Rental firms that hire diving gear to harbour crews, fish farms and dam owners need a tethered underwater inspection drone (ROV). A customer with an hour's training must be able to look at a wall, a net or a hull from any angle and judge sizes and distances in the picture. Units are dropped on quays, run into piles, dragged through sand and returned unrinsed. A damaged thruster must be replaceable in the firm's workshop without opening the sealed electronics.

The drone must use the firms' tethers and chargers, which share a six-pin plug with an M16 x 1 coupling; the charger gives 12.6 V at 10 A. Tools of up to 1 kg hang from two M4 screws 50 mm apart and take 9 to 12.6 V at 3 A. Pictures are stored on a microSD card.

The maker assembles and tests in-house and has a general machine shop. Its suppliers cover castings, forgings, mouldings, sheet metal, extrusions, printed parts, rubber, coatings and electronics.

| Need | Target or limit |
|---|---|
| Volume | 1,000 a year |
| Works cost | at most 1,400 euros |
| Depth | 150 m, IP68; sealed parts proved at 1.5 times that pressure |
| Running time | 4 h of slow inspection |
| Speed ahead | 1.3 m/s |
| Movement | along and about all three axes, holding any attitude |
| Room in the case | 430 x 370 x 180 mm |
| Mass in air | at most 5.5 kg |
| Battery | at most 160 Wh, the airline limit |
| Trim | rises by no more than 50 g, in sea and fresh water |
| Light | at least 5,000 lm |
| Ranging | 0.5 to 2.5 m, ahead and down |
| Pull at the carrying point | 150 N, up or aft |
| Lift by any thruster | 100 N |

## Design

**What depth and current ask**

At 150 m the sea presses with 1,025 x 9.81 x 150 = 1.5 MPa, so the proof pressure is 2.25 MPa. With a frontal area of 0.036 m² and an assumed drag coefficient of 0.48, 1.3 m/s costs 0.5 x 1,025 x 1.3² x 0.036 x 0.48 = 15 N.

**Keeping the sea out of as little as possible**

| Choice | Taken | Alternative | Why it loses |
|---|---|---|---|
| Body | small round hull and foam in a flooded skin | one sealed, moulded body | a 100 mm square of flat wall carries 15 kN at depth |
| Hull metal | aluminium 6061-T6 | titanium, acrylic | titanium strains the cost aim; acrylic holds in the drives' heat |
| Thrusters | six, fixed | four, eight | four can't command six motions; eight add a third to thruster cost |
| Motors | flooded, direct drive | dry, with shaft seals | six seals at 15 bar, all wearing in sand |

**A tube sized by its battery**

The charger's 12.6 V means three lithium cells in series. Nine 21700 cells hold 9 x 3.6 V x 4.8 Ah = 155.5 Wh; another row of three would break the 160 Wh limit. In a square at 22.4 mm pitch their corners reach 42.2 mm from the axis, which suits a 94 x 90 mm tube, 188 mm long.

Under the seals the wall is 1.8 mm: 2.25 x 47 / 1.8 = 59 MPa. I estimate buckling at about 7 MPa, to be tested. As plain discs, the caps' 11 mm plates see 1.24 x 2.25 x (45.2 / 11)² = 47 MPa; even three times that at the edge of a hole stays below the alloy's yield of about 240. Each cap has two O-rings. A relief valve opens at 0.7 bar if a cell vents, and serves as the vacuum-test port.

**Six thrusters, one design**

Two upper thrusters point along the vehicle, 222 mm apart, for surge and yaw. Four more lean 30 degrees from upright, the front pair inward and the rear pair outward, so they give heave, pitch, roll and sway. At an estimated 17 N each they lift with 4 x 17 x cos 30° = 59 N, ample for a 1 kg tool, which weighs 10 N at most.

| For each thruster | Needs | Has |
|---|---|---|
| Thrust at 1.3 m/s | 7.5 N from each of the upper pair | about 10 N at rating, even at 1.5 m/s, less 1 N for the finger rings |
| Torque at 4,800 rpm, standing | about 0.11 N m for 21 N | 0.09 N m rated, 0.15 peak |
| Thrust bearing | 21 N / 58 mm² = 0.36 MPa at 1.7 m/s: PV 0.6 | PV 0.74 dry, and it runs wet |

The two finger rings in each duct face the stream with 480 mm². At about 2.8 m/s and an assumed drag coefficient of 0.5 they cost 0.5 x 1,025 x 2.8² x 0.00048 x 0.5 = 1 N.

There is no reducer. Full standing thrust is for short bursts. Three propellers are right-handed and three left-handed. Apart from the lead's length, everything else in a thruster is common, so the moulds and the casting die serve 6,000 a year; this is the main saving toward the cost aim.

**Pieces and how they are made**

| Pieces | Material | Process | What it asks of the shape |
|---|---|---|---|
| Shells, bow cover, pods, motor noses | PC-ABS | injection moulding | even walls, draft |
| Ducts, guards, handle | PA6-GF30 | injection moulding | parting at the widest line |
| Floats | closed-cell foam, 0.24 g/cm³ | foamed in closed moulds, painted | no trapped undercuts |
| Motor housings | aluminium A380 | die casting | drafted struts and finger ring, machined foot |
| Propellers | aluminium A356 | investment casting | reamed bore |
| Upper and front thruster mounts | aluminium 5052-H32 | laser cutting, one bend | generous bend radius |
| Rear thruster mounts | aluminium 6061-T6 | milling from bar, anodising | inner corner to suit a 10 mm cutter |
| Hull tube, caps, camera tube, lamps | aluminium 6061-T6 | turning, anodising, which the lamps still lack in the model | round forms |
| Shafts | stainless steel 316 | turning, grinding | one running diameter |
| Tray | aluminium 5052-H32 | laser cutting, bending | flat pattern |

Motors, cells, camera, lasers, sonars, sockets, seals and screws are bought.

**Seeing and measuring**

Two 3,000 lm lamps sit 190 mm apart. Water cools them through their bodies, so full power is released only when the depth sensor is under water. Two lasers put dots 120 mm apart in the picture as a scale. Sonars in the pods range 0.4 to 3 m ahead and down.

**Weight that can be moved**

The vehicle displaces about 4.8 litres, so going from sea to fresh water costs 4.8 x 25 = 120 g of lift. Each of the eight steel trim weights, 18 x 12.3 mm, weighs about 22 g in water. At 13.5 mm they would leave only 22 g of lift, as the finger rings weigh 18 g in water, and the foam's squeeze at depth takes more than that. Taking out the forward four gives back 88 g. Changing one of the two left in each pod for an anodised aluminium one of the same size, 5 g in water, gives back 2 x 17 = 34 g more; the two aluminium weights come in the box. Two screws open each pod.

**Leads that let a thruster go**

Every motor, lamp, laser, sonar, tool and card lead runs through the flooded space to its own keyed plug on a hull cap: seven astern, eight forward. The tray carries the drive board's heat into the rear cap. A loop in the inner loom lets the battery and boards be drawn out 100 mm before anything is unplugged.

**Building it and opening it**

1. Build the thrusters complete with leads.
2. Build battery and boards on the rear cap and the camera on the front cap; close the hull and test it before the skin goes on.
3. Fit four thrusters and the handle to the upper shell, two thrusters and the hull to the lower.
4. Plug in the stern leads, close the shells and fit the pods.
5. Plug in the bow leads, slide on the bow float and fit the bow cover.

To change a thruster, the workshop removes pods, bow cover and shell screws, lifts the upper shell, pulls its four plugs and undoes the thruster's two foot screws. For a rear thruster the hull must also be unplugged, unscrewed and lifted out, because it blocks a foot screw. The hull stays shut. The bow cover's screws run in metal inserts because it comes off for service.

**Check against the brief**

The speed and trim estimates count the finger rings. Lift at the surface must stay between 30 and 50 g, as the foam's squeeze takes 30 g at 150 m.

| Target | Verdict |
|---|---|
| 1,000 a year | the processes chosen suit it; the hours it asks of machine shop and assembly have to be worked out |
| Works cost | not costed; common thrusters, the aluminium hull and unsealed motors serve it, but parts and labour must be priced before release |
| 150 m, proof at 1.5 times | to be tested |
| 4 h | to be tested: 155.5 / 4 allows 39 W; both lamps at full take 40 W, so then it is missed. Does the buyer accept dimmed lamps for the 4 h, as the 160 Wh limit bars more cells? |
| 1.3 m/s | to be tested; the upper pair's 2 x 9 N against 15 N of drag give an estimate of 1.3 x √(18 / 15) = 1.4 m/s |
| All movements, any attitude | to be tested in a tank |
| Case | met: 383 x 331 x 154 mm in 430 x 370 x 180 mm |
| Mass | met: about 4.9 kg of the 5.5 allowed, taken as 5 kg in the load cases |
| Battery | met: 155.5 Wh of 160 |
| Trim | to be tested in the sea: estimate 40 g, and 10 g at 150 m, where the foam's squeeze takes 30 g; to be tested in fresh water too, where four steel weights would leave 40 - 120 + 88 = 8 g at the surface and sinking below, and the two aluminium ones make it 8 + 34 = 42 g, or 12 g at 150 m |
| Light | to be tested: 6,000 lm at the LEDs, less the losses in reflector and glass |
| Ranging | met by the sensors' rating, 0.4 to 3 m for the 0.5 to 2.5 m asked |
| 150 N at the handle | to be tested; an aft pull puts about 200 N on its forward screw |
| 100 N at a thruster | to be tested: at the rear mounts 100 N x 89 mm on a net section of 16.5 x 4 mm gives about 200 MPa, and 6061-T6 yields near 240; the first seat screw also pulls on its plastic boss with over 600 N |
| Tether, charger, tool and card | met by the bought sockets and two M4 inserts 50 mm apart, except that the tool's 9 V at 3 A has still to be measured on a nearly empty pack |
| Thruster change with hull shut | met |
| Drops, piles and sand | not shown: a drop height has to be agreed with the buyer and tried on ducts, mounts and shells, and the open bushes have to be tested for wear in sandy water |
| Use after an hour's training | to be tried with the firms' customers |

The rear mounts are milled because bent 5052-H32, which yields near 190 MPa, would give way at that load, and thicker sheet would foul the leads that cross them. Their plastic bosses must be pull-tested at the screw load above.

Other trade-offs:

- All six motors at their rated 4.8 A empty the battery in half an hour.
- The centres of mass and buoyancy nearly coincide. The vehicle holds any attitude but doesn't right itself, so it depends on its gyro.
- The upper pair push 46.5 mm above the seam, and the canted thrusters must cancel the pitch.
- Bare ducts would leave 17 mm round hub and cone, enough for a finger. A ring halfway out at each end, one cast with the motor housing and one moulded with the guard, leaves gaps of about 8 mm, with the blades 13 mm or more inside. The 12 mm test finger of IEC 60529 should stop short of them; that and the thrust the rings cost have to be tested. Thin line still gets in, so the drives must cut out when it stalls a propeller, and the pilot's motor lock must be on during handling.
- The foam is a 210 m grade, so only the sealed parts go to proof pressure.
- Steel screws in aluminium rely on sealing thread lock and a rinse after each dive. Unrinsed returns will shorten their life. As the brief expects such returns, these screws also have an insulating epoxy coating, to be tested in salt spray without a rinse.
- The shell and pod screws form their own threads in plastic, which wear with repeated opening. Each change of water opens the pods and each thruster change the shells too, so both must get metal inserts, as at the bow; the model doesn't have them yet.

design.py (build123d, millimetres) builds the pieces and their assembly, and ends with product, the parts list, where each made piece names the folder of its shop programs. Its other words: bodies: what moves as one, the first standing still; joins: how the copies of a body hold; joints: a tree, each at 0 in the pose drawn; cables: drawn only; order: each copy with the way it comes from, and how far; show: about six seconds of the product at work; yearly: how many are made in a year; spec: the ratings, loads, sizes and flows of such a product; drives: what moves each axis; tools: tool points with their payload; balances: it walks, flies, swims or balances. Part 1 of 3:

FILE: design.py
"""Six-thruster inspection ROV: a sealed aluminium hull and foam floats in a flooded, moulded skin."""

import math
from bisect import bisect
from functools import cache

from build123d import *


# ---- Layout. x to starboard, y forward; heights count from the seam between the shells.
SEAM = 71  # above the floor
CANT = 30  # of the four lifting thrusters
UPPER_AT, UPPER_STALK = (111, -17, 46.5), 32  # motor-side rim of the duct; stalk from straight down
FRONT_AT = (135.5, 64, 0.5)
REAR_AT, REAR_STALK = (75.5, -125, -29.5), 54.5  # stalk from straight inboard
SIDES = (1, -1)

# ---- Skin
WALL = 2.4
STERN_Y, WAIST_Y, BOW_Y = -181.5, 10, 191
BODY_HALF, BODY_HIGH = 98, 59.5
SECTION_N, STERN_N, BOW_N = 2.2, 2.05, 2.7  # how full the body is across and in plan: 2 is an ellipse
BACK_N, BELLY_N = (1.85, 2.1), (2.05, 2.2)  # and from the side, aft and forward
RIDGE_W, SEAM_LEAN = 8, 2
BOW_SEAM_Y, BOW_SEAM_R = 150, 200  # the bow cover's edge, an arc in plan
# y, the shoulder's width beyond the body; then above and below the seam: place of its crease, kink there, fullness; swell under a thruster
SHOULDER = [
    (-182, 0, 0.64, 0, 0.54, 0.70, 0, 0.54, 0),
    (-160, 0, 0.64, 0, 0.54, 0.70, 0, 0.54, 0),
    (-146, 0, 0.64, 0, 0.54, 0.70, 0, 0.54, 3),
    (-130, 0, 0.64, 0, 0.54, 0.70, 0, 0.54, 7),
    (-112, 0, 0.64, 0, 0.54, 0.70, 0, 0.54, 4),
    (-92, 0, 0.64, 0, 0.54, 0.70, 0, 0.54, 0),
    (-74, 0, 0.64, 0, 0.54, 0.70, 0, 0.54, 0),
    (-58, 4, 0.64, 0, 0.48, 0.70, 0, 0.50, 4),
    (-40, 8, 0.64, 0, 0.46, 0.70, 0, 0.46, 5),
    (-20, 9, 0.64, 0, 0.46, 0.70, 0, 0.46, 4),
    (-4, 10, 0.65, 0, 0.42, 0.72, 0, 0.44, 0),
    (12, 18, 0.67, 3, 0.40, 0.76, 6, 0.44, 0),
    (28, 29, 0.69, 14, 0.44, 0.79, 18, 0.52, 0),
    (46, 35, 0.70, 22, 0.48, 0.80, 26, 0.56, 0),
    (70, 38, 0.70, 24, 0.52, 0.80, 28, 0.58, 0),
    (100, 39, 0.72, 26, 0.60, 0.82, 29, 0.50, 0),
    (120, 36, 0.73, 30, 0.72, 0.85, 30, 0.42, 0),
    (137, 30, 0.745, 31, 0.78, 0.87, 28, 0.38, 0),
    (150, 24, 0.76, 30, 0.78, 0.87, 23, 0.38, 0),
    (161, 17, 0.78, 26, 0.72, 0.85, 15, 0.42, 0),
    (172, 7, 0.80, 14, 0.62, 0.82, 6, 0.50, 0),
    (181, 0, 0.80, 0, 0.54, 0.80, 0, 0.54, 0),
    (192, 0, 0.80, 0, 0.54, 0.80, 0, 0.54, 0),
]
RIDGE = [(-182, 0.3, 0), (-112, 0.3, 0), (-85, 0.33, 1.4), (-45, 0.37, 2), (20, 0.41, 2.1), (80, 0.42, 2), (115, 0.42, 1.5), (142, 0.42, 0), (192, 0.42, 0)]  # y, place, height
STATIONS = 56

# ---- Shells
DRAFT, CORE_DRAFT = 1, 0.6
GAP = 0.35  # round ducts and pods
LIP_ROOM = 4  # a duct's opening runs on past its lip, so that no edge of the shell hangs over its mouth
SHELL_SCREWS = [(28, -168), (44.5, -150.5), (78, -74), (100, 8)]
BOW_SCREWS = [(31, 139), (115, 106)]  # these also pass through the bow cover's tabs
TAB, TAB_LEAD_IN = 2.4, (2, 0.8)  # its tip tapers over 2 by 0.8 on each face
PAST = 6  # a boss that ends at the seam is drawn so far past it, and trimmed there
BOSS_D, PILOT_D, SUNK_D, CLEAR_D, SCREW_FLOOR = 6.4, 2.45, 5.9, 3.2, 2.4  # for 2.9 thread-forming screws
PILOT_LEAST = 8.5  # the stern pair of screws stays clear of its floors where the shell is low
UPPER_WINDOW = 101.5  # the window for an upper thruster's foot ends so far out, inside the side wall
SILL_Z, SILL_Y, SILL_SIZE = 11.5, -19, (6, 9)  # the wall's top beside that window
BOW_BOSS_D, BOW_INSERT = 7.4, (4, 6)  # M3 inserts: the bow cover comes off for service
CRADLES, CRADLE_HALF, RIB = (-60, 90), 36, 1.5
PEDESTALS, PEDESTAL_WALL = (22, 22, 11), 1.3  # widths at the upper, front and rear mounts
PEDESTAL_ENDS = (0, 0, 1.8)  # the narrow one has thicker ends, so that no blade of steel stands beside its bosses
COLLAR_Y, COLLAR_D, COLLAR_BORE = -184, 26, 21.5
SLOT_COUNT, SLOT_PITCH, SLOT_W, SLOT_L = 7, 7, 3, 8.5
STERN_SLOT_Y, BOW_SLOT_Z, SLOT_ARC = -169, -26, 55
VENT_X, VENT_YS = 14, (-80, -86, -92)
PANEL_Y, PANEL_SIZE, PANEL_Z = 10, (42, 90), -58
HATCH_Y, HATCH_D, HATCH_Z = 51, 22, -57  # the round panel in the belly
TOOL_SEATS = (-15, 35)  # M4 inserts for the tool bracket
PORT_Y, PORT_TILT, PORT_D, PORT_SCREW = -147, 25, 28, 11.2
CARD_Y, CARD_Z = 134, -42.5
SCOOP_FRONT = [(-12, 42.9), (-2, 42.9), (8, 42.9), (18, 42.7), (28, 40.6), (38, 38), (48, 36), (58, 35)]  # height, reach inboard from the thruster's axis
SCOOP_REAR = [(13, 42.9), (2, 42.9), (-9, 42.9), (-20, 41), (-31, 38.5), (-42, 37.5), (-53, 37), (-64, 37)]
HANDLE_DRAIN, HANDLE_VENT = (5, -141), 1.5  # the handle floods, so that it bears no pressure, and its air leaves at its crown

# ---- Floats and trim. Half plans from stern to bow; bays for leads and fittings, each with its depth from the seam.
FLOAT_GAP, FLOAT_SEAM, THROUGH = 0.6, 0.3, 70
UPPER_PLAN = [(39, -163), (39, -145), (53, -145), (53, -108), (64, -93), (72, -86), (72, -68), (108, -68), (108, -34), (45, -34), (45, -8), (108, -8), (108, 2), (95, 2), (95, 14),
              (108, 14), (108, 51), (45, 51), (45, 77), (104, 77), (104, 107), (75, 107), (75, 130), (33, 130), (33, 113), (26, 113), (20, 90)]
UPPER_BAYS = [([(0, -117), (76, -117), (76, -70), (87, -58), (87, -33), (0, -33)], 12), ([(64, -12), (72, -12), (90, 54), (82, 54)], 7), ([(58, 102), (70, 86), (112, 86), (112, 134), (42, 134), (42, 112), (58, 112)], 12.5),
              ([(26, 112), (52, 112), (52, 134), (26, 134)], 18), ([(30, -34), (50, -34), (50, -8), (30, -8)], 25), ([(30, 51), (50, 51), (50, 77), (30, 77)], 25), ([(0, -95), (27, -95), (27, -80), (20, -60), (0, -60)], THROUGH)]
TOOL_BAY = ([(6, -128), (27, -128), (27, -90), (6, -90)], 33)
HANDLE_BAY = ([(17.5, -170), (17.5, -115)], 18)  # open above this height
CAP_SCREW_BAY = (34, 45, 5, 28.5)  # from and to across, half its length, depth
LOWER_PLAN = [(104, -58), (104, 2), (94.5, 2), (94.5, 14), (104, 14), (104, 30), (78, 44), (76, 44), (76, 79), (88, 79), (102, 98), (102, 107), (80, 107), (80, 100), (61, 100), (61, 113), (24, 113), (24, 88)]
LOWER_BAYS = [([(40, -62), (87, -62), (87, -34), (40, -34)], 6), ([(74, 18), (87, 18), (92, 48), (76, 48)], 16), ([(66, 44), (80, 44), (80, 72), (66, 72)], THROUGH)]
STERN_PLAN = [(22, -165), (22, -161), (38, -161), (38, -143), (46, -143), (46, -116)]
STERN_STOP = (12, -33)  # a rib of the lower shell ahead of it: width, top
STERN_WELL = ([(18.5, -170), (18.5, -129)], 22)  # over the tool socket, open below this depth
STERN_SHAFT = [(-4, -148), (8, -148), (21, -130), (21, -110), (6, -110), (6, -128), (-4, -138)]  # for its lead, and for the water that drains aft
BOW_FLOAT_Y, BOW_FLOAT_HALF, BOW_TONGUE = (143.7, 173), 46, (16.5, 120)  # its tongue lies on the camera tube, between the plugs: half width, tip
BOW_FLOAT_ARCS, BOW_FLOAT_GATE = ((36, 31.5), (-37.4, -32.7)), 23  # it passes the shells' mouth: middle and ends of its top and bottom; half the opening toward the bow's slots
TRIM, TRIM_YS = (18, 12.3), (-57, -22, 0, 22)  # weights in each pod
FOAM = 0.24  # g/cm3: rigid closed-cell polyurethane of the grade for 210 m, its skin sealed with paint
# With its leads the vehicle weighs 4.9 kg and displaces 4.8 litres. With all eight weights it rises in the sea by some 40 g, of which the foam's squeeze takes 30 at 150 m;
# in fresh water it keeps the aft four, two of them changed for aluminium ones. Its centres of mass and buoyancy lie within 2 mm of each other, so that it holds any attitude.

# ---- Bow
LAMP_AT, LASER_AT = (95, 116, 7), (60, 150, 3)  # floors of their cups
BEZEL_Y, BEZEL_W, BEZEL_H, BEZEL_T = 178, 52, 25, 5
PANE_W, PANE_H, PANE_DEEP = 42, 18, 2.5
LAMP_D, LAMP_THREAD, LAMP_BORE, LAMP_GLASS, LAMP_L = 31.5, 29, 22.6, (28, 3), 16  # its ring centres the glass within 0.13
LAMP_NOTCHES, LENS_NOTCHES = (6, 3, 16.2, 2.5), (2, 2, 10.75, 1.5)  # for a peg spanner: number, width, radius, depth
LASER_D, LASER_L, DIODE = 21, 16, (7, 13)
AIM_BORE = 7.5  # a laser tilts 2.5 degrees in its wet glue; on the finished vehicle a jig holds it on its dot, 120 from the other at 3 m, until that has set
NECK_BORE, LAMP_LEAD, LASER_LEAD = 4.2, 2.8, 2.5  # the leads are potted in the necks
NECK_D, NECK_L, FINE = 10, 9, 0.75
CLOCK_PIN = (2, 6, 7.75, 2)  # keeps a lamp or laser from turning in its cup: diameter, length, radius, height

# ---- Handle
HANDLE_Y, HANDLE_Z, HANDLE_SPAN, HANDLE_CHORD, HANDLE_T = -150, 60.8, 110.6, 31, 14.6
HANDLE_SEAT, HANDLE_WALL, HANDLE_PIN = 25, 2.4, 30
STEM = [(25, 13.6, -157, -119), (33, 13.5, -157, -119), (41, 12.4, -157, -120.5), (47.5, 11.8, -157.4, -125.6), (53, 13.2, -158.2, -131.6), (57, 17, -159, -136.4)]  # height, half width, back, front
STEM_ROOM = [(24, 13.6, -157, -119), (33, 13.2, -156.8, -119.3), (41, 12.3, -156.6, -121), (47.5, 11.9, -156.4, -126), (53.8, 10.9, -156.2, -132.4)]
HANDLE_SCREWS = (-146.5, -135.5)

# ---- Pods
POD_X, POD_Z, POD_R, POD_WALL = 70.5, -46, 25, 2
POD_BACK, POD_FRONT, POD_SCREWS = -64, 95, (-40, 52)
POD_LEAD, HEAD_LEAD_D, SHELL_LEAD_D = 108, 8, 11.5  # the leads rise from the heads, and their plugs pass the shell
POD_PAD = 26.5
HEAD_Y, HEAD_R, HEAD_FACE, SNOUT_D = 107, 23.5, 24, 28
SONAR, ALTIMETER = (25, 12), (20, 9)

# ---- Thruster. z runs from the duct's motor-side rim toward the cone, x along the stalk.
DUCT_L, DUCT_R, DUCT_BELLY, THROAT_R, THROAT_Z = 41.5, 36.7, 19, 32, 29
RIM_R, LIP_R, RIM_T = 35.2, 34.7, 2.1
STRUTS, GUARD_STRUTS = (120, 240), (60, 180, 300)
POD_TOP, POD_SEAM, NACELLE_R, NACELLE_BORE = 9, -12.5, 15.6, 13.6
BULKHEAD = (-14, -9.5)
NOSE = [(15.2, -12.5), (13.8, -20), (10.3, -26), (6, -30), (0, -33)]
NOSE_SCREW, NOSE_FLOOR, DUCT_SCREW_Z = -9.3, -17.6, 3
STRUT_LOW, STRUT_FIT, STRUT_THREAD = 0.5, 0.05, 4  # the struts' tips, which centre the duct
CONE = [(15, 35.5), (14.4, 41.5), (11.8, 50), (7, 58), (0, 66)]
GUARD_SCREW, GUARD_TOP = 28.6, 40.8
FINGER_W, FINGER_RINGS = 1.6, ((24.3, POD_TOP, 1), (23.6, CONE[0][1], GUARD_TOP - 0.4))  # at the motor's end and at the cone's: radius, thick edge, thin edge
STALK_T, FOOT_X, FOOT_HALF, FOOT_LOW, FOOT_SCREW, FOOT_Z = 6.4, 41, 10, -1, 7.2, 4
DUCT_PEG = 3.2  # holes beside the stalk that take the tips of the foot screws, so that the duct is held on all three struts
FLUSH_D, FLUSH_R = 2.5, 9.3  # holes in the bulkhead that let water to the thrust face, and air out of the nose
LEAD_D, LEAD_SLOPE, LEAD_HOLE, LEAD_OFF = 3.6, 22, 8.2, 1.4  # its bore in the stalk, and the hole in the mount that its plug passes
GROMMET = (4.2, 3.2, -4, 7)  # outside, bore, ends
POST_D, POST_TOP, BUSH = 9, 10, (4, 5.5, 6, 9.5, 0.75)  # bush: bore, outside, whole length, flange
STATOR, ROTOR_D, ROTOR_Z = (20.6, -5, 9), 25.6, (-4, 10.9, 14.4, 19)
SHAFT_D, SHAFT_END, CLIP_Z = 3.98, -18.5, -16.5
CLIP_T, THRUST_WASHER = 0.6, (9.5, 4.1, 1)  # the washer turns with the clip, on the flange of the bush
ROTOR_BORE, KNURL, SHAFT_SEAT = 4, 0.08, 12  # knurled seats stand so much over their bores
HUB_R, HUB_BORE, HUB_Z, HUB_WEB, PROP_SCREW = 15.5, 13.3, (9.8, 34.5), 3, 8.3
PROP_R, PITCH, BLADE_Z, BLADES = 31, 47, 20, 3  # the pitch suits the motor
BLADE = [(11, -3, 10.5, 3.2), (16, -4, 10.4, 2.9), (21, -5.2, 8.8, 2.4), (26.5, -5.8, 6.1, 1.9), (32, -5.3, 2.8, 1.5)]  # radius, the two edges, thickness
BLADE_ANGLES = (73, 20, 50, 77, 40, 10)
MOUNT_T, MOUNT_BEND = 4, 5
MOUNT_TOPS = (22, 20, MOUNT_T)  # upper, front, rear

# ---- Pressure hull and what it holds
# At 150 m and half as much again, 2.25 MPa: 53 MPa round the tube, which buckles at 7 MPa; 47 MPa in the caps; 18 MPa in the window.
# From inside, the cap screws hold 0.55 MPa; the vent plug opens at 0.07, and passes the 10 litres of a venting cell in a few seconds.
HULL_D, HULL_BORE, SEAL_BORE, HULL_BACK, HULL_FRONT = 94, 90, 90.4, -80, 108
MOUTH_BORE, MOUTH_L = 91.6, 6.5  # lets the O-rings pass the screw holes untouched
CAP_FLANGE, CAP_PLATE, CAP_SPIGOT, CAP_HOLLOW = 4, 11, 19, 82
CAP_GROOVES, CAP_GROOVE_D, CAP_GROOVE_W = (8, 13.3), 86.4, 3.4
CAP_SEAL = (86, 2.5)  # squeezed 20%
PRY_D, PRY_T, PRY_R, PRY_ANGLES = 20, 1.5, 44, (90, 270)  # slots under the flange, where a blade levers the cap out
CAP_SCREW_Y, CAP_SCREW_ANGLES = 4, (270, 30, 150)
REAR_RING, FRONT_RING = 33, 36  # the ports stand 16 apart or more, room for a socket spanner
REAR_PORTS = {"front": (-20, 200), "upper": (-48, 228), "rear": (-76, 256), "tool": (54,)}
SENSOR_PORTS = (126, 90)
FRONT_PORTS = {"lamp": (4, 176), "laser": (52, 128), "sonar": (-24, 204), "card": (-50,), "altimeter": (230,)}
FITTING_THREAD, FITTING_FLANGE, FITTING_FLATS, FITTING_H = 8, (14, 1.5), 11, 5  # M8 x 1; an 8 x 1.5 O-ring lies in a groove under the flange
PLUG_D, PLUG_L, PLUG_NOSE = 8, 10, (6, 6)  # passes an M10 nut and the mounts
SNOUT_OD, SNOUT_ID, SNOUT_FLANGE, SNOUT_SCREW = 42, 36, 57, 25
SNOUT_FLATS, BEZEL_KEY = (26, 1.2), 1  # two flats on its nose keep the bezel square
LENS_THREAD, LENS_BORE, LENS_GLASS, LENS_RING_D = 19, 11.6, (18, 2.5), 21.5
GLASS_Y, RING_BACK, BEZEL_WEB = 183.5, 1.2, 0.7  # the lens ring stops on the glass alone, 0.5 short of the bezel
STERN_TUBE_D, STERN_TUBE_END, STERN_BORE, STERN_NECK = 20, -170, 13, (9, 4)
STERN_FLATS = (17, 64, 72)  # for a spanner: across, from, to
PORT_CAP, SOCKET_CAP, CAP_DEEP = (19, 14), (20, 14.5), 11.5
COIN_SLOT = (2, 1)  # in the card cap
CARD_SLOT = (11.3, 1.4, 15.2)  # for a microSD card, 11 x 1 x 15
SOCKET_SEAL, SOCKET_STEP, SOCKET_GLAND = (11.5, 1), 12, 0.75  # under each screw cap: stretched 4% on its step, and squeezed 25%
CELL_D, CELL_L, CELL_PITCH, CELL_Y = 21.1, 70.4, 22.4, 12
POLE_RING = (20.3, 10.5, 0.3)  # aramid paper on the rim round each plus pole
HOLDER_R, HOLDER_FLAT, HOLDER_T, HOLDER_TAB, HOLDER_LEAD_IN, ROD_AT = 44.8, 35.2, 4, 1.2, 1, (33.5, 11.2)
ROD_SLEEVE, TIE_ROD, PACK_ROD = (6, 1.3), 170, 85  # two rods and their sleeves hold the pack to the rear cap, with 4 kN forward and 2 kN aft
BUS_T, BUS_W = 0.5, 8
SHEET, SHEET_BEND = 1.5, 1.5
TRAY_Z, TRAY_SCREWS, TRAY_WINDOW = -6, (12, -17), (10, 8)  # the window clears the pins of the XT60
BRACKET_SCREWS, CAMERA_HALF = (6, -27), 11
BOARD_T, BOARD_Y = 1.6, -31
DRIVE_BOARD, DRIVE_HOLES = (66, 72), (29, 31)
CONTROL_BOARD, CONTROL_HOLE_X, CONTROL_HOLE_YS = (60, 72), 21, (-31, -5, 31)
MODEM = (50, 34)
BATTERY_BOARD, FEED_APART = (76, 42), 5.4
COMPASS, COMPASS_Y = (12, 10, 3), 138  # in the camera tube, 130 from the bridges
DESICCANT, DESICCANT_Z = (28, 20, 5), 18  # a sachet inside the rear cap keeps window and boards dry
DRIVE_POST, CONTROL_POST, MODEM_POST = 4, 6, 12
LOOM_D, LOOM_X, LOOP_Y, LOOP_R = 1.6, -2.5, -50, 6.5  # the loop in the nose's loom lets the core be drawn 100 out
CORE_D, CORE_ROWS, CORE_RUN = 1.7, (1.4, 3.1), 11  # the tether's cores leave the stern tube in two rows, high enough to pass over the control board, and run straight into their plug
# Sockets and wire pads, from each board's middle: to starboard, and forward or up
DRIVE_PLUGS = {"front": (23, 18), "upper": (23, 0), "rear": (23, -18), "pack": (0, 30), "link": (16.5, 31)}
CONTROL_PLUGS = {"bow": (0, 31), "link": (22, 23), "feed": (22, 15), "tool": (21.5, 4.5), "pack": (-22, 23), "depth": (-22, 13.5), "modem": (-21.5, 3.5), "tether": (0, -19)}
BATTERY_PADS = {"B+": (23.5, 17), "B-": (-26, -16.5), "P+": (15, -16.5), "P-": (6, -16.5), "feed": (6.5, 17.5), "pack": (-12, 18.5), "tap 1": (29, -18), "tap 2": (-21.5, 18), "thermistor": (-CELL_PITCH / 2, CELL_PITCH / 2)}
CUT, KEEP = Mode.SUBTRACT, Mode.INTERSECT
FROM_BASE = (Align.CENTER, Align.CENTER, Align.MIN)


# ======== Sketches and features that many pieces share


def sin(degrees):
    return math.sin(math.radians(degrees))


def cos(degrees):
    return math.cos(math.radians(degrees))


def tan(degrees):
    return math.tan(math.radians(degrees))


def polar(r, degrees):
    return r * cos(degrees), r * sin(degrees)


def outline(*runs, on=Plane.XZ):
    """A closed sketch through points. A list of three points is an arc, a longer one a smooth curve."""
    runs = [[on.from_local_coords(p) for p in (r if isinstance(r, list) else [r])] for r in runs]
    edges = []
    for run, after in zip(runs, runs[1:] + runs[:1]):
        if len(run) > 2:
            edges.append(Edge.make_three_point_arc(*run) if len(run) == 3 else Edge.make_spline(run))
        if (after[0] - run[-1]).length > 1e-6:
            edges.append(Edge.make_line(run[-1], after[0]))
    return Face(Wire(edges))


def level(z):
    return Plane.XY.offset(z)


def forward(x, y, z):
    return Plane((x, y, z), x_dir=(1, 0, 0), z_dir=(0, 1, 0))


def aft(x, y, z):
    return Plane((x, y, z), x_dir=(1, 0, 0), z_dir=(0, -1, 0))


def downward(x, y, z):
    return Plane((x, y, z), x_dir=(1, 0, 0), z_dir=(0, 0, -1))


def radial(r, degrees, z):
    """On a round piece, looking outward."""
    return Plane((*polar(r, degrees), z), x_dir=(0, 0, 1), z_dir=(*polar(1, degrees), 0))


def both(places):
    return [(s * x, *rest) for s in SIDES for x, *rest in places]


def turned(*runs, at=Plane.XY):
    return at.location * Solid.revolve(outline(*runs), 360, Axis.Z)


def peg(x, y, z0, z1, d, draft=DRAFT):
    """An upright boss or core pin, d across at z0, that widens toward z1."""
    return turned((0, z0), (d / 2, z0), (d / 2 + abs(z1 - z0) * tan(draft), z1), (0, z1), at=Plane((x, y, 0)))


def tapered(sketches, ruled=True):
    return Solid.make_loft([s.outer_wire() for s in sketches], ruled)


def oval(x, y, z, half_x, half_y):
    points = [(x + half_x * cos(a), y + half_y * sin(a), z) for a in range(0, 360, 20)]
    return Face(Wire(Edge.make_spline(points, periodic=True, parameters=list(range(len(points) + 1)))))


def rounded(w, h, r, on):
    face = Face.make_rect(w, h, on)
    return face.fillet_2d(r, face.vertices())


def tapped(d, pitch, depth, at):
    """A blind tapped hole into the face at: thread at its full size, then the drill's end."""
    core, end = (d - pitch) / 2, depth + 2 * pitch
    return turned((0, 1), (d / 2, 1), (d / 2, -depth), (core, -depth), (core, -end), (0, -end - core * tan(31)), at=at)


def drilled(d, depth, at):
    """A blind hole into the face at, and the drill's point beyond it."""
    return turned((0, 1), (d / 2, 1), (d / 2, -depth), (0, -depth - d / 2 * tan(31)), at=at)


def pin(d, z0, z1, at=Plane.XY):
    return turned((0, z0), (d / 2, z0), (d / 2, z1), (0, z1), at=at)


# ======== The skin


def between(rows, y):
    """The sizes of a table at y, on curves that pass through its rows and never overshoot them."""
    k = min(max(bisect([r[0] for r in rows], y) - 1, 0), len(rows) - 2)
    h = rows[k + 1][0] - rows[k][0]
    t = (y - rows[k][0]) / h

    def slope(j, i):
        p, q = ((rows[n + 1][i] - rows[n][i]) / (rows[n + 1][0] - rows[n][0]) for n in (max(j - 1, 0), min(j, len(rows) - 2)))
        return 2 * p * q / (p + q) if p * q > 0 else 0

    return [(1 + 2 * t) * (1 - t) ** 2 * rows[k][i] + t * (1 - t) ** 2 * h * slope(k, i) + t * t * (3 - 2 * t) * rows[k + 1][i] + t * t * (t - 1) * h * slope(k + 1, i) for i in range(1, len(rows[0]))]


def skin_point(y, side, strip, t):
    """The skin at y, above (side 1) or below the seam, t of the way across a strip: 0 crown, 1 ridge, 2 flank, 3 shoulder."""
    u = (y - WAIST_Y) / ((BOW_Y if y > WAIST_Y else STERN_Y) - WAIST_Y)
    n, m = (STERN_N, BOW_N)[y > WAIST_Y], (BACK_N if side > 0 else BELLY_N)[y > WAIST_Y]
    a, b = BODY_HALF * (1 - u**n) ** (1 / n), BODY_HIGH * (1 - u**m) ** (1 / m)
    extra, *shape, swell = between(SHOULDER, y)
    crease, kink, full = shape[:3] if side > 0 else shape[3:]
    place, ridge = between(RIDGE, y)
    edges = [0, place - RIDGE_W / 2 / BODY_HALF, place + RIDGE_W / 2 / BODY_HALF, crease]
    crown = lambda f: b * (1 - abs(f) ** SECTION_N) ** (1 / SECTION_N)
    if strip < 3:
        f = edges[strip] + (edges[strip + 1] - edges[strip]) * t
        return Vector(a * f, y, side * (crown(f) + (strip == 1) * ridge * sin(180 * t) ** 2))
    fall = math.degrees(math.atan((crown(crease - 0.001) - crown(crease + 0.001)) / (0.002 * a))) - kink
    start, end = Vector(a * crease, 0, crown(crease)), Vector(a + extra, 0, 0)
    high = start.Z - (end.X - start.X) * tan(fall)
    corner = Vector(end.X - high * tan(SEAM_LEAN), 0, high + high * tan(SEAM_LEAN) * tan(fall))
    p = start * (1 - t) ** 3 + (start + (corner - start) * full) * 3 * t * (1 - t) ** 2 + (end + (corner - end) * full) * 3 * t * t * (1 - t) + end * t**3
    rise = (side > 0) * swell * sin(180 * t) ** 2
    return Vector(p.X + rise * cos(35), y, side * (p.Z + rise * sin(35)))


def skin_normal(y, side, strip, t):
    """Outward; the room inside doesn't follow the ridges."""
    if strip == 1:
        return (skin_normal(y, side, 0, 1) * (1 - t) + skin_normal(y, side, 2, 0) * t).normalized()
    return (skin_point(y, side, strip, t + 0.01) - skin_point(y, side, strip, t - 0.01)).cross(skin_point(y + 0.05, side, strip, t) - skin_point(y - 0.05, side, strip, t)).normalized() * side


def inner_point(y, side, strip, t, wall):
    """The same, a wall further in, and still at y."""
    if not wall:
        return skin_point(y, side, strip, t)
    outer = y
    for _ in range(4):
        normal = skin_normal(outer, side, strip, t)
        if (strip, t) in ((2, 1), (3, 0)):
            normal = (skin_normal(outer, side, 2, 1) + skin_normal(outer, side, 3, 0)).normalized()
        outer = y + wall * normal.Y
    p = skin_point(outer, side, strip, t) - normal * wall
    return Vector(p.X, y, p.Z)


def skin_edges(y, side, wall=0.0, past=False):
    """Half of a section, from port to starboard. past carries its ends a little over the seam."""
    steps = {0: 3, 1: 6, 2: 3, 3: 8}
    strips = [[inner_point(y, side, k, j / n, wall) for j in range(n + 1)] for k, n in steps.items() if not (wall and k == 1)]
    rim = Vector(inner_point(y, 1, 3, 1, wall).X, y, 0)
    over = abs(strips[-1][-2].Z) / 2
    strips[-1][-1:] = [rim, rim + Vector(over * tan(SEAM_LEAN) / 2, 0, -side * over)] if past else [rim]
    if wall:
        strips = [[strips[0][0], strips[0][2], strips[1][0], strips[1][2], strips[1][3]], strips[2]]
    flip = lambda points: [Vector(-p.X, p.Y, p.Z) for p in points[::-1]]
    runs = [flip(s) for s in strips[:0:-1]] + [flip(strips[0][1:]) + strips[0]] + strips[1:]
    knots = [list(range(len(r))) for r in runs]
    if past:
        knots[0][0], knots[-1][-1] = 0.5, knots[-1][-1] - 0.5
    return [Edge.make_spline(r, parameters=k) for r, k in zip(runs, knots)]


def stations(y0, y1, count):
    """Places for sections, closer where the ends round off."""
    middle, half = (BOW_Y + STERN_Y) / 2, (BOW_Y - STERN_Y) / 2
    a, b = (math.asin((y - middle) / half * 0.995) for y in (y0, y1))
    return [middle + half / 0.995 * math.sin(a + (b - a) * k / (count - 1)) for k in range(count)]


@cache
def half_body(side, wall=0.0):
    """The body above or below the seam, and a little past it; with a wall, the room inside it."""
    sections = []
    for y in stations(STERN_Y + 0.5 + wall * 1.3, BOW_SEAM_Y + 5 - wall / 2, STATIONS):
        edges = skin_edges(y, side, wall, True)
        keel = Vector(0, y, (edges[0] @ 0).Z)
        sections.append(Wire([Edge.make_line(keel, edges[0] @ 0), *edges, Edge.make_line(edges[-1] @ 1, keel)]))
    return Solid.make_loft(sections)


@cache
def bow_body(wall=0.0):
    """The whole section, from behind the bow cover's edge to the nose."""
    return Solid.make_loft([Wire(skin_edges(y, 1, wall) + skin_edges(y, -1, wall)) for y in stations(96 + wall / 2, BOW_Y - 0.5 - wall * 1.3, STATIONS // 2)])


def skin_z(x, y, side, wall=0.0):
    """Height of the skin, or of the room inside it, over a place in plan."""
    row = [inner_point(y, side, k, j / 12, wall) for k in range(4) for j in range(12)] + [inner_point(y, side, 3, 1, wall)]
    k = bisect([p.X for p in row], abs(x) + 1e-6)
    return row[k - 1].Z + (row[k].Z - row[k - 1].Z) * (abs(x) - row[k - 1].X) / (row[k].X - row[k - 1].X)


def thruster_planes(s):
    """Upper, front and rear thruster of one side: z from the motor to the cone, x along the stalk."""
    at = lambda p: (s * p[0], p[1], p[2])
    inboard = Vector(-s * cos(CANT), 0, sin(CANT))
    return [
        Plane(at(UPPER_AT), x_dir=(-s * sin(UPPER_STALK), 0, -cos(UPPER_STALK)), z_dir=(0, -1, 0)),
        Plane(at(FRONT_AT), x_dir=(-s * cos(CANT), 0, -sin(CANT)), z_dir=(-s * sin(CANT), 0, cos(CANT))),
        Plane(at(REAR_AT), x_dir=inboard * cos(REAR_STALK) + Vector(0, sin(REAR_STALK), 0), z_dir=(s * sin(CANT), 0, cos(CANT))),
    ]


def duct_outside(gap=0.0):
    """The barrel of a duct as two arcs, from the motor's side."""
    return [[(RIM_R + gap, 0.8), (DUCT_R - 0.5 + gap, DUCT_BELLY / 2), (DUCT_R + gap, DUCT_BELLY)], [(DUCT_R + gap, DUCT_BELLY), (DUCT_R - 0.6 + gap, 30), (LIP_R + gap, DUCT_L - 0.8)]]


def duct_room(at, wash=0.0):
    """What a duct needs of a shell, and wash more below it for its flow."""
    r = DUCT_R + GAP
    below = [(0, -wash), (THROAT_R + 1, -wash), (THROAT_R + 1, -GAP)] if wash else [(0, -GAP)]
    return turned(*below, [(RIM_R + GAP, -GAP), (r, DUCT_BELLY), (LIP_R + GAP, DUCT_L + GAP)], (LIP_R + GAP, DUCT_L + LIP_ROOM), (0, DUCT_L + LIP_ROOM), at=at)


def saddle(s, wall=0.0):
    """The seat of an upper duct, dished ahead of it and behind it for the flow; with a wall, its back."""
    at = thruster_planes(s)[0]
    if wall:
        return turned((0, -36 - wall), [(21 + wall, -36 - wall), (29.5 + wall, -22), (34.6 + wall, -4), (DUCT_R + GAP + wall, DUCT_BELLY), (34.4 + wall, DUCT_L + 3), (31 + wall, 66), (22 + wall, 90 + wall)], (0, 90 + wall), at=at)
    return turned((0, -36), [(21, -36), (30.5, -19), (33.4, -1)], [(RIM_R + GAP, -GAP), (DUCT_R + GAP, DUCT_BELLY), (LIP_R + GAP, DUCT_L + GAP)], [(33, DUCT_L + 1), (30.6, 66), (22, 90)], (0, 90), at=at)


def scoop(s, front, wall=0.0):
    """The hollow that leads the water to a canted duct: above the front one, below the rear one."""
    (x, y, z), rows, lean = (FRONT_AT, SCOOP_FRONT, -1) if front else (REAR_AT, SCOOP_REAR, 1)
    return tapered([oval(s * (x + lean * (h - z) * tan(CANT)), y, h, s * (reach + wall / cos(CANT)), DUCT_R + GAP + wall + abs(h) * tan(DRAFT)) for h, reach in rows], False)


def pod_seat(s, wall=0.0):
    """The groove in the belly that a pod lies in."""
    r, drop = POD_R + GAP + wall, 22
    foot = (r * cos(2) + (drop + r * sin(2)) * tan(2), -drop)
    with BuildPart() as seat:
        extrude(outline(foot, [polar(r, 2), (0, r), polar(r, 178)], (-foot[0], -drop), on=Plane.XZ.offset(-POD_BACK)), HEAD_Y - POD_BACK, dir=(0, 1, 0))
        for y, way in ((HEAD_Y, 1), (POD_BACK, -1)):
            revolve(outline((0, -drop), foot, [polar(r, 2), polar(r, 45), (0, r)], on=Plane((0, y, 0), x_dir=(way, 0, 0), z_dir=(0, -way, 0))), Axis((0, y, 0), (0, 0, 1)), 180)
    return Pos(s * POD_X, 0, POD_Z) * seat.part.solid()


def bow_seam(gap):
    """All that lies behind the bow cover's edge."""
    r = BOW_SEAM_R + gap
    return turned((0, -90), (r + 90 * tan(DRAFT), -90), (r, 0), (r + 90 * tan(DRAFT), 90), (0, 90), at=Plane((0, BOW_SEAM_Y - BOW_SEAM_R, 0), x_dir=(0, -1, 0), z_dir=(0, 0, 1)))


def bow_end():
    """What the bow cover takes off the shells."""
    r = BOW_SEAM_R - 0.1
    return turned((r + 90 * tan(DRAFT), -90), (r + 60, -90), (r + 60, 90), (r + 90 * tan(DRAFT), 90), (r, 0), at=Plane((0, BOW_SEAM_Y - BOW_SEAM_R, 0), x_dir=(0, -1, 0), z_dir=(0, 0, 1)))


def collar():
    """The ring round the tether socket, half in each shell."""
    r = COLLAR_D / 2
    return turned((0, 0), [(r - 1, 0), (r + 0.2, -3), (r + 1.6, -9)], (0, -9), at=Plane((0, COLLAR_Y, 0), x_dir=(1, 0, 1), z_dir=(0, -1, 0)))


def collar_back(side):
    """The wall behind the collar, open toward the seam."""
    return tapered([Face.make_rect(COLLAR_D + 2.2 + t, 14 + t, Plane((0, COLLAR_Y + 2.1, side * z))) for z, t in ((-PAST, 0), (20, 0.9))])


def socket_way():
    return pin(COLLAR_BORE, -14, 4, Plane((0, COLLAR_Y, 0), x_dir=(1, 0, 1), z_dir=(0, -1, 0)))


def cradle(y, side):
    """A rib that the pressure hull lies in."""
    with BuildPart() as rib:
        add(tapered([Face.make_rect(2 * CRADLE_HALF + 2 * t, RIB + t, Plane((0, y, side * z))) for z, t in ((28, 0), (66, 0.8))]))
        add(pin(HULL_D + 0.06, -5, 5, forward(0, y, 0)), mode=CUT)
    return rib.part


def stern_stop():
    wide, top = STERN_STOP
    return tapered([Face.make_rect(wide + t, RIB + t, Plane((0, STERN_PLAN[-1][1] + RIB / 2 + 0.4, z))) for z, t in ((top, 0), (-66, 0.8))])


def stalk_way(at, rise, start=33, reach=math.inf):
    """A window for a thruster's foot, no further outboard than reach, opened up or down by rise so that the core draws out."""
    corners = [at.from_local_coords((x, y, z)) for x in (start, FOOT_X + MOUNT_T + 1) for y in (-FOOT_HALF - 0.6, FOOT_HALF + 0.6) for z in (FOOT_LOW - 2.6, POD_TOP + 0.6)]
    corners = [Vector(math.copysign(min(abs(c.X), reach), c.X), c.Y, c.Z) for c in corners]
    middle = sum(corners, Vector()) / len(corners)
    ends = [c + Vector(c.X - middle.X, c.Y - middle.Y, 0) * 0.06 + Vector(0, 0, rise) for c in corners]
    return ConvexPolyhedron(corners + ends, mode=Mode.PRIVATE).solid()


def sill(s):
    """Takes the top off the side wall, so that an upper thruster's foot goes in along its stalk."""
    wide, long = SILL_SIZE
    return tapered([Face.make_rect(wide + t, long + t, Plane((s * (UPPER_WINDOW + wide / 3), SILL_Y, SILL_Z + z))) for z, t in ((0, 0), (6, 1))])


def stem_section(row, wall=0.0):
    z, half, back, front = row
    return oval(0, (back + front) / 2, z, half - wall, (front - back) / 2 - wall)


def handle_seat(wall=0.0):
    _, half, back, front = STEM[0]
    return tapered([stem_section((HANDLE_SEAT - wall, half, back, front), -0.15 - wall), stem_section((60, half, back, front), -0.6 - wall)])


def slot_places(middle, way):
    return [(x, middle + way * x * x / (2 * SLOT_ARC)) for x in ((k - SLOT_COUNT // 2) * SLOT_PITCH for k in range(SLOT_COUNT))]


def slot(w, h, at, length):
    """Steel that opens a slot: w x h at its tip, wider toward its root."""
    return tapered([rounded(w + t, h + t, min(w, h) / 2 - 0.1 + t / 2, at.offset(z)) for z, t in ((0, -0.15), (length, length * tan(DRAFT)))])


def port_plane():
    return Plane((0, PORT_Y, skin_z(0, PORT_Y, -1) - 0.3), x_dir=(1, 0, 0), z_dir=(0, -sin(PORT_TILT), -cos(PORT_TILT)))


def port_pad(wall=0.0):
    """The flat, slanted seat of the tool socket; with a wall, its back."""
    at = port_plane()
    with BuildPart() as pad:
        add(tapered([oval(0, PORT_Y, at.origin.Z + z, PORT_D / 2 + t, PORT_D / 2 * cos(PORT_TILT) + t) for z, t in (((-12, 2), (14, 1)) if wall else ((-12, -0.1), (14, 0.7)))]))
        add(pin(50, -wall, 2, at) if wall else pin(50, -3, 0, at), mode=KEEP)
    return pad.part


def mount_holes(kind):
    """Where a thruster mount's screws stand, to starboard."""
    at = mount_plane(1, kind).location * flange_plane(mount_sheet(1, kind)[2][0], MOUNT_T, MOUNT_BEND).location
    return [tuple((at * Pos(u, v)).position)[:2] for u, v, d in mount_sheet(1, kind)[2][0]["holes"] if d == CLEAR_D]


def pilot(x, y, z, depth, d):
    """A cored hole, d across at its mouth, that narrows with depth."""
    return peg(x, y, z + depth, z - math.copysign(PAST + 1, depth), d - 2 * abs(depth) * tan(CORE_DRAFT), CORE_DRAFT)


def pilot_depth(x, y, z, side, d):
    return side * min(max(abs(skin_z(abs(x) + 1.5, y, side, WALL) - z) - 0.8, PILOT_LEAST), 10 * d)


def boss_with_pilot(x, y, boss_d=BOSS_D, pilot_d=PILOT_D):
    """A boss from the seam to the upper shell, with the pilot hole of a thread-forming screw."""
    return peg(x, y, -PAST, 66, boss_d, 0.6) - pilot(x, y, 0, pilot_depth(x, y, 0, 1, pilot_d), pilot_d)


def pedestal(s, kind):
    """Two bosses tied by a box of ribs, which takes a thruster's push and twist into its shell."""
    side, z = (1, MOUNT_TOPS[kind]) if kind < 2 else (-1, PAST)
    a, b = (Vector(s * x, y) for x, y in mount_holes(kind))

    def box(wall, start, end, less=0):
        grow = lambda h: wall + math.copysign(2 * (h - z) * side * tan(0.5), wall)
        return tapered([Face.make_rect((b - a).length - 2 * less + grow(h), PEDESTALS[kind] - PEDESTAL_WALL + grow(h), Plane((a + b) / 2 + Vector(0, 0, h), x_dir=b - a, z_dir=(0, 0, 1))) for h in (start, end)])

    with BuildPart() as stand:
        add(box(PEDESTAL_WALL, z, side * 64))
        add(box(-PEDESTAL_WALL, z - side, side * 65, PEDESTAL_ENDS[kind]), mode=CUT)
        add([peg(p.X, p.Y, z, side * 66, BOSS_D, 0.6) for p in (a, b)])
        add([pilot(p.X, p.Y, z, pilot_depth(p.X, p.Y, z, 1, PILOT_D), PILOT_D) if side > 0 else pilot(p.X, p.Y, 0, -19, PILOT_D) for p in (a, b)], mode=CUT)
    return stand.part


@cache
def upper_shell_form():
    """The outside, the room inside, and the windows that open from the room."""
    bosses = [boss_with_pilot(x, y) for x, y in both(SHELL_SCREWS)] + [pedestal(s, kind) for s in SIDES for kind in (0, 1)]
    bosses += [boss_with_pilot(x, y, BOW_BOSS_D, BOW_INSERT[0] - 0.1) - pin(BOW_INSERT[0], -PAST - 1, BOW_INSERT[1], Plane((x, y, 0))) for x, y in both(BOW_SCREWS)]
    with BuildPart() as outside:
        add(half_body(1))
        add(collar())
        add([cutter for s in SIDES for cutter in (saddle(s), sill(s), scoop(s, True))], mode=CUT)
        add(handle_seat(), mode=CUT)
    with BuildPart() as room:
        add(half_body(1, WALL))
        add([back for s in SIDES for back in (saddle(s, WALL), scoop(s, True, WALL))], mode=CUT)
        add([handle_seat(WALL + 0.6), collar_back(1), *(cradle(y, 1) for y in CRADLES)], mode=CUT)
        add(bosses, mode=CUT)
    windows = [bow_end(), socket_way()]
    windows += [pin(3.8, HANDLE_SEAT - 5, HANDLE_SEAT + 2, Plane((0, y, 0))) for y in HANDLE_SCREWS]
    windows += [peg(x, y, HANDLE_SEAT + 2, HANDLE_SEAT - 5, 2.5) for x, y in both([HANDLE_DRAIN])]
    windows += [slot(4.6, 2, downward(x, y, 58), 18) for x, y in both([(VENT_X, y) for y in VENT_YS])]
    windows += [w for s in SIDES for w in (duct_room(thruster_planes(s)[2]), stalk_way(thruster_planes(s)[0], -30, 30, UPPER_WINDOW))]
    return outside.part, room.part, windows


@cache
def lower_shell_form():
    screws = both([(*p, 0) for p in SHELL_SCREWS] + [(*p, -TAB) for p in BOW_SCREWS])
    hull_screws = (HULL_BACK + CAP_SCREW_Y, HULL_FRONT - CAP_SCREW_Y)
    pads = both([(POD_X, y) for y in POD_SCREWS])
    seat_top = POD_Z + POD_PAD
    with BuildPart() as outside:
        add(half_body(-1))
        add([collar(), port_pad()])
        add([cutter for s in SIDES for cutter in (pod_seat(s), scoop(s, False))], mode=CUT)
        add(tapered([oval(0, PANEL_Y, PANEL_Z - z, PANEL_SIZE[0] / 2 + z / 5, PANEL_SIZE[1] / 2 + z / 5) for z in (0, 5)]), mode=CUT)
        add([peg(0, CARD_Y, CARD_Z + 3, -60, 20.5, 3), peg(0, HATCH_Y, HATCH_Z, -61, HATCH_D, 5)], mode=CUT)
        add([peg(x, y, z - SCREW_FLOOR, -66, SUNK_D, 0.5) for x, y, z in screws], mode=CUT)
        add([peg(0, y, -HULL_D / 2 - 2, -66, 6.2) for y in hull_screws], mode=CUT)
        add([peg(x, y, seat_top, seat_top - 5, 8.3, 5) for x, y in pads], mode=CUT)
        add([pin(5, PANEL_Z - 1, PANEL_Z + 8.5, Plane((0, y, 0))) for y in TOOL_SEATS], mode=CUT)
    with BuildPart() as room:
        add(half_body(-1, WALL))
        add([back for s in SIDES for back in (pod_seat(s, WALL), scoop(s, False, WALL))], mode=CUT)
        add([collar_back(-1), port_pad(4.4), stern_stop(), *(cradle(y, -1) for y in CRADLES)], mode=CUT)
        add(tapered([oval(0, PANEL_Y, PANEL_Z + WALL - z, PANEL_SIZE[0] / 2 + 1 + z, PANEL_SIZE[1] / 2 + 1 + z) for z in (0, 6)]), mode=CUT)
        add(peg(0, CARD_Y, CARD_Z + 3 + WALL, -60, 25, 3), mode=CUT)
        add([peg(x, y, z or PAST, -66, SUNK_D + 2.9, 0.6) for x, y, z in screws], mode=CUT)
        add([peg(0, y, -HULL_D / 2, -66, 10) for y in hull_screws], mode=CUT)
        add([peg(x, y, seat_top + 11, seat_top - 4, 8, 2) for x, y in pads] + [peg(x, y, seat_top + WALL, seat_top - 6, 12.5, 5) for x, y in pads], mode=CUT)
        add([peg(0, y, PANEL_Z + 10.2, -66, 9) for y in TOOL_SEATS], mode=CUT)
        add([pedestal(s, 2) for s in SIDES], mode=CUT)
    windows = [bow_end(), socket_way()]
    windows += [pin(CLEAR_D, z - 4, z + 0.5, Plane((x, y, 0))) for x, y, z in screws]
    windows += [pin(3.4, -HULL_D / 2 - 3, -HULL_D / 2 + 1, Plane((0, y, 0))) for y in hull_screws]
    windows += [peg(x, y, seat_top - 1, seat_top + 12, 2.7, CORE_DRAFT) for x, y in pads]
    windows += [peg(s * POD_X, POD_LEAD, seat_top - 6, seat_top + 4, SHELL_LEAD_D) for s in SIDES]
    windows += [peg(0, CARD_Y, CARD_Z, CARD_Z + 7, 12.2), tapered([oval(0, PORT_Y + 1, z, 7.3 + t, 7.8 + t) for z, t in ((-44, 0), (-22, 0.4))])]
    windows += [slot(SLOT_W, SLOT_L, Plane((x, y, -32)), 21) for x, y in slot_places(STERN_SLOT_Y, 1)]
    windows += [w for s in SIDES for w in (duct_room(thruster_planes(s)[1], 30), stalk_way(thruster_planes(s)[1], 30), stalk_way(thruster_planes(s)[2], 30))]
    return outside.part, room.part, windows


def port_pilots():
    return [port_plane().shift_origin(port_plane().from_local_coords((s * PORT_SCREW, 0))) for s in SIDES]


def make_upper_shell():
    outside, room, windows = upper_shell_form()
    with BuildPart() as shell:
        add(outside)
        add(room, mode=CUT)
        add(windows, mode=CUT)
        split(bisect_by=Plane.XY, keep=Keep.TOP)
    return shell.part


def make_lower_shell():
    outside, room, windows = lower_shell_form()
    with BuildPart() as shell:
        add(outside)
        add(room, mode=CUT)
        add(windows, mode=CUT)
        split(bisect_by=Plane.XY, keep=Keep.BOTTOM)
        add([pin(1.8, -8, 1, at) for at in port_pilots()], mode=CUT)
    return shell.part


def camera_window(y, w, top, bottom, bulge):
    """A section of the opening round the camera: straight above and below, curved at the ends."""
    return outline([(w, -top), (w + bulge, -(top + bottom) / 2), (w, -bottom)], [(-w, -bottom), (-w - bulge, -(top + bottom) / 2), (-w, -top)], on=forward(0, y, 0))


def clock_plane():
    """On the back of a lamp or laser body, where its pin stands."""
    return downward(0, CLOCK_PIN[2], 0)


def tab(x, y, wide, long):
    """A tongue of the bow cover that slides between two bosses."""
    section = lambda u, less=0: Face.make_rect(wide + 2 * (u * tan(CORE_DRAFT) - less), TAB - 0.06 + 2 * (u * tan(CORE_DRAFT) - less), forward(x, y + u, -TAB / 2))
    return tapered([section(-5, TAB_LEAD_IN[1]), section(TAB_LEAD_IN[0] - 5), section(long)])


@cache
def bow_cover_form():
    """The room behind the cover, and the recesses in its face."""
    lamps, lasers = [forward(*p) for p in both([LAMP_AT])], [forward(*p) for p in both([LASER_AT])]
    w, h, front, neck_hole = BEZEL_W / 2 + 0.25, BEZEL_H / 2 + 0.25, BEZEL_Y + BEZEL_T, NECK_D / 2 + 0.1
    tabs = [tab(s * x, y, wide, long) for s in SIDES for (x, y), wide, long in zip(BOW_SCREWS, (8, 11), (52, 36))]
    with BuildPart() as room:
        add(bow_body(WALL))
        add(bow_seam(0.1))
        add([turned((0, -WALL), (LAMP_D / 2 + 2.4, -WALL), (LAMP_D / 2 + 3.2, 19), (LAMP_D / 2 + 6, 62), (0, 62), at=at) for at in lamps], mode=CUT)
        add([turned((0, -WALL), (LASER_D / 2 + 2.3, -WALL), (LASER_D / 2 + 2.7, 16), (LASER_D / 2 + 5, 40), (0, 40), at=at) for at in lasers], mode=CUT)
        add(tapered([camera_window(BEZEL_Y + 1, w + 2.6, h + 2, -h - 2.6, 3), camera_window(BOW_Y + 2, w + 9, h + 3.6, -h - 9, 9)]), mode=CUT)
        add(tabs, mode=CUT)
    recesses = [turned((0, -4), (neck_hole, -4), (neck_hole, 0), (LAMP_D / 2 + 0.2, 0), (LAMP_D / 2 + 1, 19), (LAMP_D / 2 + 3.8, 62), (0, 62), at=at) for at in lamps]
    recesses += [turned((0, -4), (neck_hole, -4), (neck_hole, 0), (LASER_D / 2 + 0.15, 0), (LASER_D / 2 + 0.5, 16), (LASER_D / 2 + 2.8, 40), (0, 40), at=at) for at in lasers]
    recesses += [pin(CLOCK_PIN[0] + 0.2, -1, 4, Plane(at.location * clock_plane().location)) for at in lamps + lasers]
    recesses += [tapered([camera_window(BEZEL_Y - 1, w, h, -h, 0.1), camera_window(front - 1.5, w + 0.1, h + 0.1, -h - 0.1, 0.2), camera_window(BOW_Y + 2, w + 7, h + 1.4, -h - 6.5, 13)])]
    recesses += [slot(SLOT_W, SLOT_L - 1, forward(x, 156, z), 36) for x, z in slot_places(BOW_SLOT_Z, 0.4)]
    return room.part, recesses


def make_bow_cover():
    room, recesses = bow_cover_form()
    with BuildPart() as cover:
        add(bow_body())
        add(room, mode=CUT)
        add(recesses, mode=CUT)
        add([pin(CLEAR_D, -TAB - 1, 1, Plane((x, y, 0))) for x, y in both(BOW_SCREWS)], mode=CUT)
    return cover.part

def mirrored(half):
    return half + [(-x, y) for x, y in half[::-1]]


def prism(points, z0, z1):
    return Solid.extrude(outline(*points, on=level(z0)), (0, 0, z1 - z0))


def stern_groove():
    return pin(STERN_TUBE_D + 0.8, STERN_Y, HULL_BACK, Plane.ZX)


@cache
def float_form(side):
    """A foam block that fills the room between shell and pressure hull, and the tunnel and bays in it."""
    plan, bays = (UPPER_PLAN, UPPER_BAYS) if side > 0 else (LOWER_PLAN, LOWER_BAYS)
    on_both_sides = lambda half: [half, [(-x, y) for x, y in half]] if half[0][0] else [mirrored(half[1:-1])]
    with BuildPart() as block:
        add(half_body(side, WALL + FLOAT_GAP))
        add(prism(mirrored(plan), side * FLOAT_SEAM, side * THROUGH), mode=KEEP)
        add([prism(mirrored([(CRADLE_HALF + 2, y - 2.2), (CRADLE_HALF + 2, y + 2.2)]), -side, side * THROUGH) for y in CRADLES], mode=CUT)
        if side > 0:
            add([c for s in SIDES for c in (saddle(s, WALL + FLOAT_GAP), scoop(s, True, WALL + FLOAT_GAP))], mode=CUT)
            add(prism(mirrored(HANDLE_BAY[0]), HANDLE_BAY[1], THROUGH), mode=CUT)
        else:
            add([pod_seat(s, WALL + FLOAT_GAP) for s in SIDES], mode=CUT)
            add([peg(s * POD_X, y, 0, -40, 13.5) for s in SIDES for y in POD_SCREWS], mode=CUT)
            add(tapered([oval(0, PANEL_Y, PANEL_Z + WALL + FLOAT_GAP - z, PANEL_SIZE[0] / 2 + 1.5 + z, PANEL_SIZE[1] / 2 + 1.5 + z) for z in (0, 7)]), mode=CUT)
            add([peg(0, y, -40, -66, 10.2) for y in TOOL_SEATS], mode=CUT)
    if side > 0:
        x0, x1, half, deep = CAP_SCREW_BAY
        bays = bays + [([(x0, y - half), (x1, y - half), (x1, y + half), (x0, y + half)], deep) for y in (HULL_BACK + CAP_SCREW_Y, HULL_FRONT - CAP_SCREW_Y)]
    with BuildPart() as hollows:
        add(pin(HULL_D + 0.4, HULL_BACK - CAP_FLANGE - 1, HULL_FRONT + CAP_FLANGE + 2, Plane.ZX))
        add([prism(points, -side, side * deep) for half, deep in bays for points in on_both_sides(half)])
        if side > 0:
            add([prism(TOOL_BAY[0], -1, TOOL_BAY[1]), stern_groove()])
    return block.part, hollows.part


@cache
def stern_float_form():
    """The same under the stern tube."""
    with BuildPart() as block:
        add(half_body(-1, WALL + FLOAT_GAP))
        add(prism(mirrored(STERN_PLAN), -FLOAT_SEAM, -THROUGH), mode=KEEP)
        add([scoop(s, False, WALL + FLOAT_GAP) for s in SIDES], mode=CUT)
        add([prism(mirrored(STERN_WELL[0]), -STERN_WELL[1], -THROUGH), prism(STERN_SHAFT, 1, -THROUGH)], mode=CUT)
    return block.part, stern_groove()


def make_float(block, hollows):
    with BuildPart() as foam:
        add(block)
        add(hollows, mode=CUT)
    return foam.part


def make_stern_float():
    return make_float(*stern_float_form())


def make_upper_float():
    return make_float(*float_form(1))


def make_lower_float():
    return make_float(*float_form(-1))


def make_bow_float():
    """Round the camera tube. It slides on over the bezel once the bow's leads are plugged in, and the cover's tabs pass through it."""
    (back, front), (half, tip), w = BOW_FLOAT_Y, BOW_TONGUE, BOW_FLOAT_HALF
    (crown, shoulder), (keel, bilge) = BOW_FLOAT_ARCS
    with BuildPart() as foam:
        extrude(outline([(w, shoulder), (0, crown), (-w, shoulder)], [(-w, bilge), (0, keel), (w, bilge)], on=Plane.XZ.offset(-tip)), front - tip, dir=(0, 1, 0))
        add(bow_body(WALL + FLOAT_GAP), mode=KEEP)
        add(prism(mirrored([(half, tip), (half, back), (w, back), (w, front)]), -THROUGH, THROUGH), mode=KEEP)
        add(pin(SNOUT_OD + 0.4, tip - 1, front + 1, forward(0, 0, 0)), mode=CUT)
        add(prism(mirrored([(BOW_FLOAT_GATE, tip - 1), (BOW_FLOAT_GATE, front + 1)]), 0, -THROUGH), mode=CUT)
        with Locations((0, back, 0)):
            Box(BEZEL_W + 1, 100, BEZEL_H + 1, mode=CUT)
        with Locations(*[(x, y, -TAB / 2) for x, y in both(BOW_SCREWS[:1])]):
            Box(10, 100, 4.4, mode=CUT)
    return foam.part


# ======== Handle


def handle_bar(side, wall=0.0):
    """Half of the cross bar; with a wall, its hollow."""
    sections = []
    for k in range(21):
        u = 0.997 * sin(9 * k - 90)
        full, z = (1 - abs(u) ** 2.5) ** 0.4, HANDLE_Z - side * bool(wall) * 0.01
        chord, high = (HANDLE_CHORD / 2 - wall) * full, (HANDLE_T / 2 - wall) * full
        ellipse = [(HANDLE_Y + chord * cos(a) * (1 - 0.02 * sin(a)), z + side * high * sin(a)) for a in range(0, 181, 20)]
        sections.append(outline(ellipse, on=Plane.YZ.offset(u * (HANDLE_SPAN / 2 - 1.5 * wall))))
    return tapered(sections, False)


@cache
def handle_form():
    """The outside, the hollow of the bar and the hollow of the stem."""
    with BuildPart() as outside:
        add(handle_bar(-1))
        loft([stem_section(row) for row in STEM + [(HANDLE_Z - 0.6, 22, -160, -140)]])
    with BuildPart() as dish:
        add(handle_bar(-1, HANDLE_WALL))
        add([peg(s * HANDLE_PIN, HANDLE_Y, HANDLE_Z + 1, HANDLE_Z - 7, 5) - pin(2.5, HANDLE_Z - 3.5, HANDLE_Z + 2, Plane((s * HANDLE_PIN, HANDLE_Y, 0))) for s in SIDES], mode=CUT)
    with BuildPart() as stem:
        loft([stem_section(row, 2.8) for row in STEM_ROOM], ruled=True)
        add([peg(0, y, HANDLE_SEAT - 2, 56, 7.2, CORE_DRAFT) - pilot(0, y, HANDLE_SEAT, deep, 3.05) for y, deep in zip(HANDLE_SCREWS, (28.5, 27.5))], mode=CUT)
        add([peg(x, y, HANDLE_Z - 2, STEM_ROOM[-1][0] - 1, 2.3) - dish.part for x, y in both([HANDLE_DRAIN])])
    return outside.part, dish.part, stem.part


def make_handle():
    outside, dish, stem = handle_form()
    with BuildPart() as handle:
        add(outside)
        add([dish, stem], mode=CUT)
    return handle.part


def lid_pins():
    return [peg(s * HANDLE_PIN, HANDLE_Y, HANDLE_Z - 3, HANDLE_Z + 5.2, 2.3, 0.8) for s in SIDES]


def lid_vent():
    return peg(0, HANDLE_Y, HANDLE_Z + HANDLE_T / 2 + 0.5, HANDLE_Z, HANDLE_VENT)


def make_handle_lid():
    with BuildPart() as lid:
        add(handle_bar(1))
        add([handle_bar(1, HANDLE_WALL), lid_vent()], mode=CUT)
        add(lid_pins())
    return lid.part


# ======== Pods. They lie along y, about their own axis.


def pod_half(side, wall=0.0):
    r, front = POD_R - wall, POD_FRONT - wall
    shape = outline((0, front + 0.4), [(r - 1.2, front - 0.4), (r - 0.3, front - 2.3), (r, front - 5)], [(r, POD_BACK), (r * cos(45), POD_BACK - r * sin(45)), (0, POD_BACK - r)], on=Plane.XY)
    return Solid.revolve(shape, 180, Axis((0, 0, 0), (0, -side, 0)))


@cache
def pod_form(side):
    """The outside, the room and the windows of a pod's upper or lower half."""
    with BuildPart() as outside:
        add(pod_half(side))
        if side > 0:
            add([peg(0, y, POD_PAD, POD_R - 1.5, 8, 5) for y in POD_SCREWS])
        else:
            add([peg(0, y, -POD_WALL, -30, 7.2, 0.8) for y in POD_SCREWS], mode=CUT)
    with BuildPart() as room:
        add(pod_half(side, POD_WALL))
        add([peg(0, y, 0, side * 30, 7.6 if side > 0 else 10.6, 0.8) for y in POD_SCREWS], mode=CUT)
    windows = [pin(24.2, -3, 1, forward(0, POD_FRONT, 0))] + [peg(0, y, side * (28 if side > 0 else 3), -side, 3.8, 0.5) for y in POD_SCREWS]
    return outside.part, room.part, windows


def make_pod_half(side):
    outside, room, windows = pod_form(side)
    with BuildPart() as half:
        add(outside)
        add([room, *windows], mode=CUT)
    return half.part


def make_pod_top():
    return make_pod_half(1)


def make_pod_bottom():
    return make_pod_half(-1)


TRIM_Z = POD_WALL - POD_R + TRIM[0] / 2
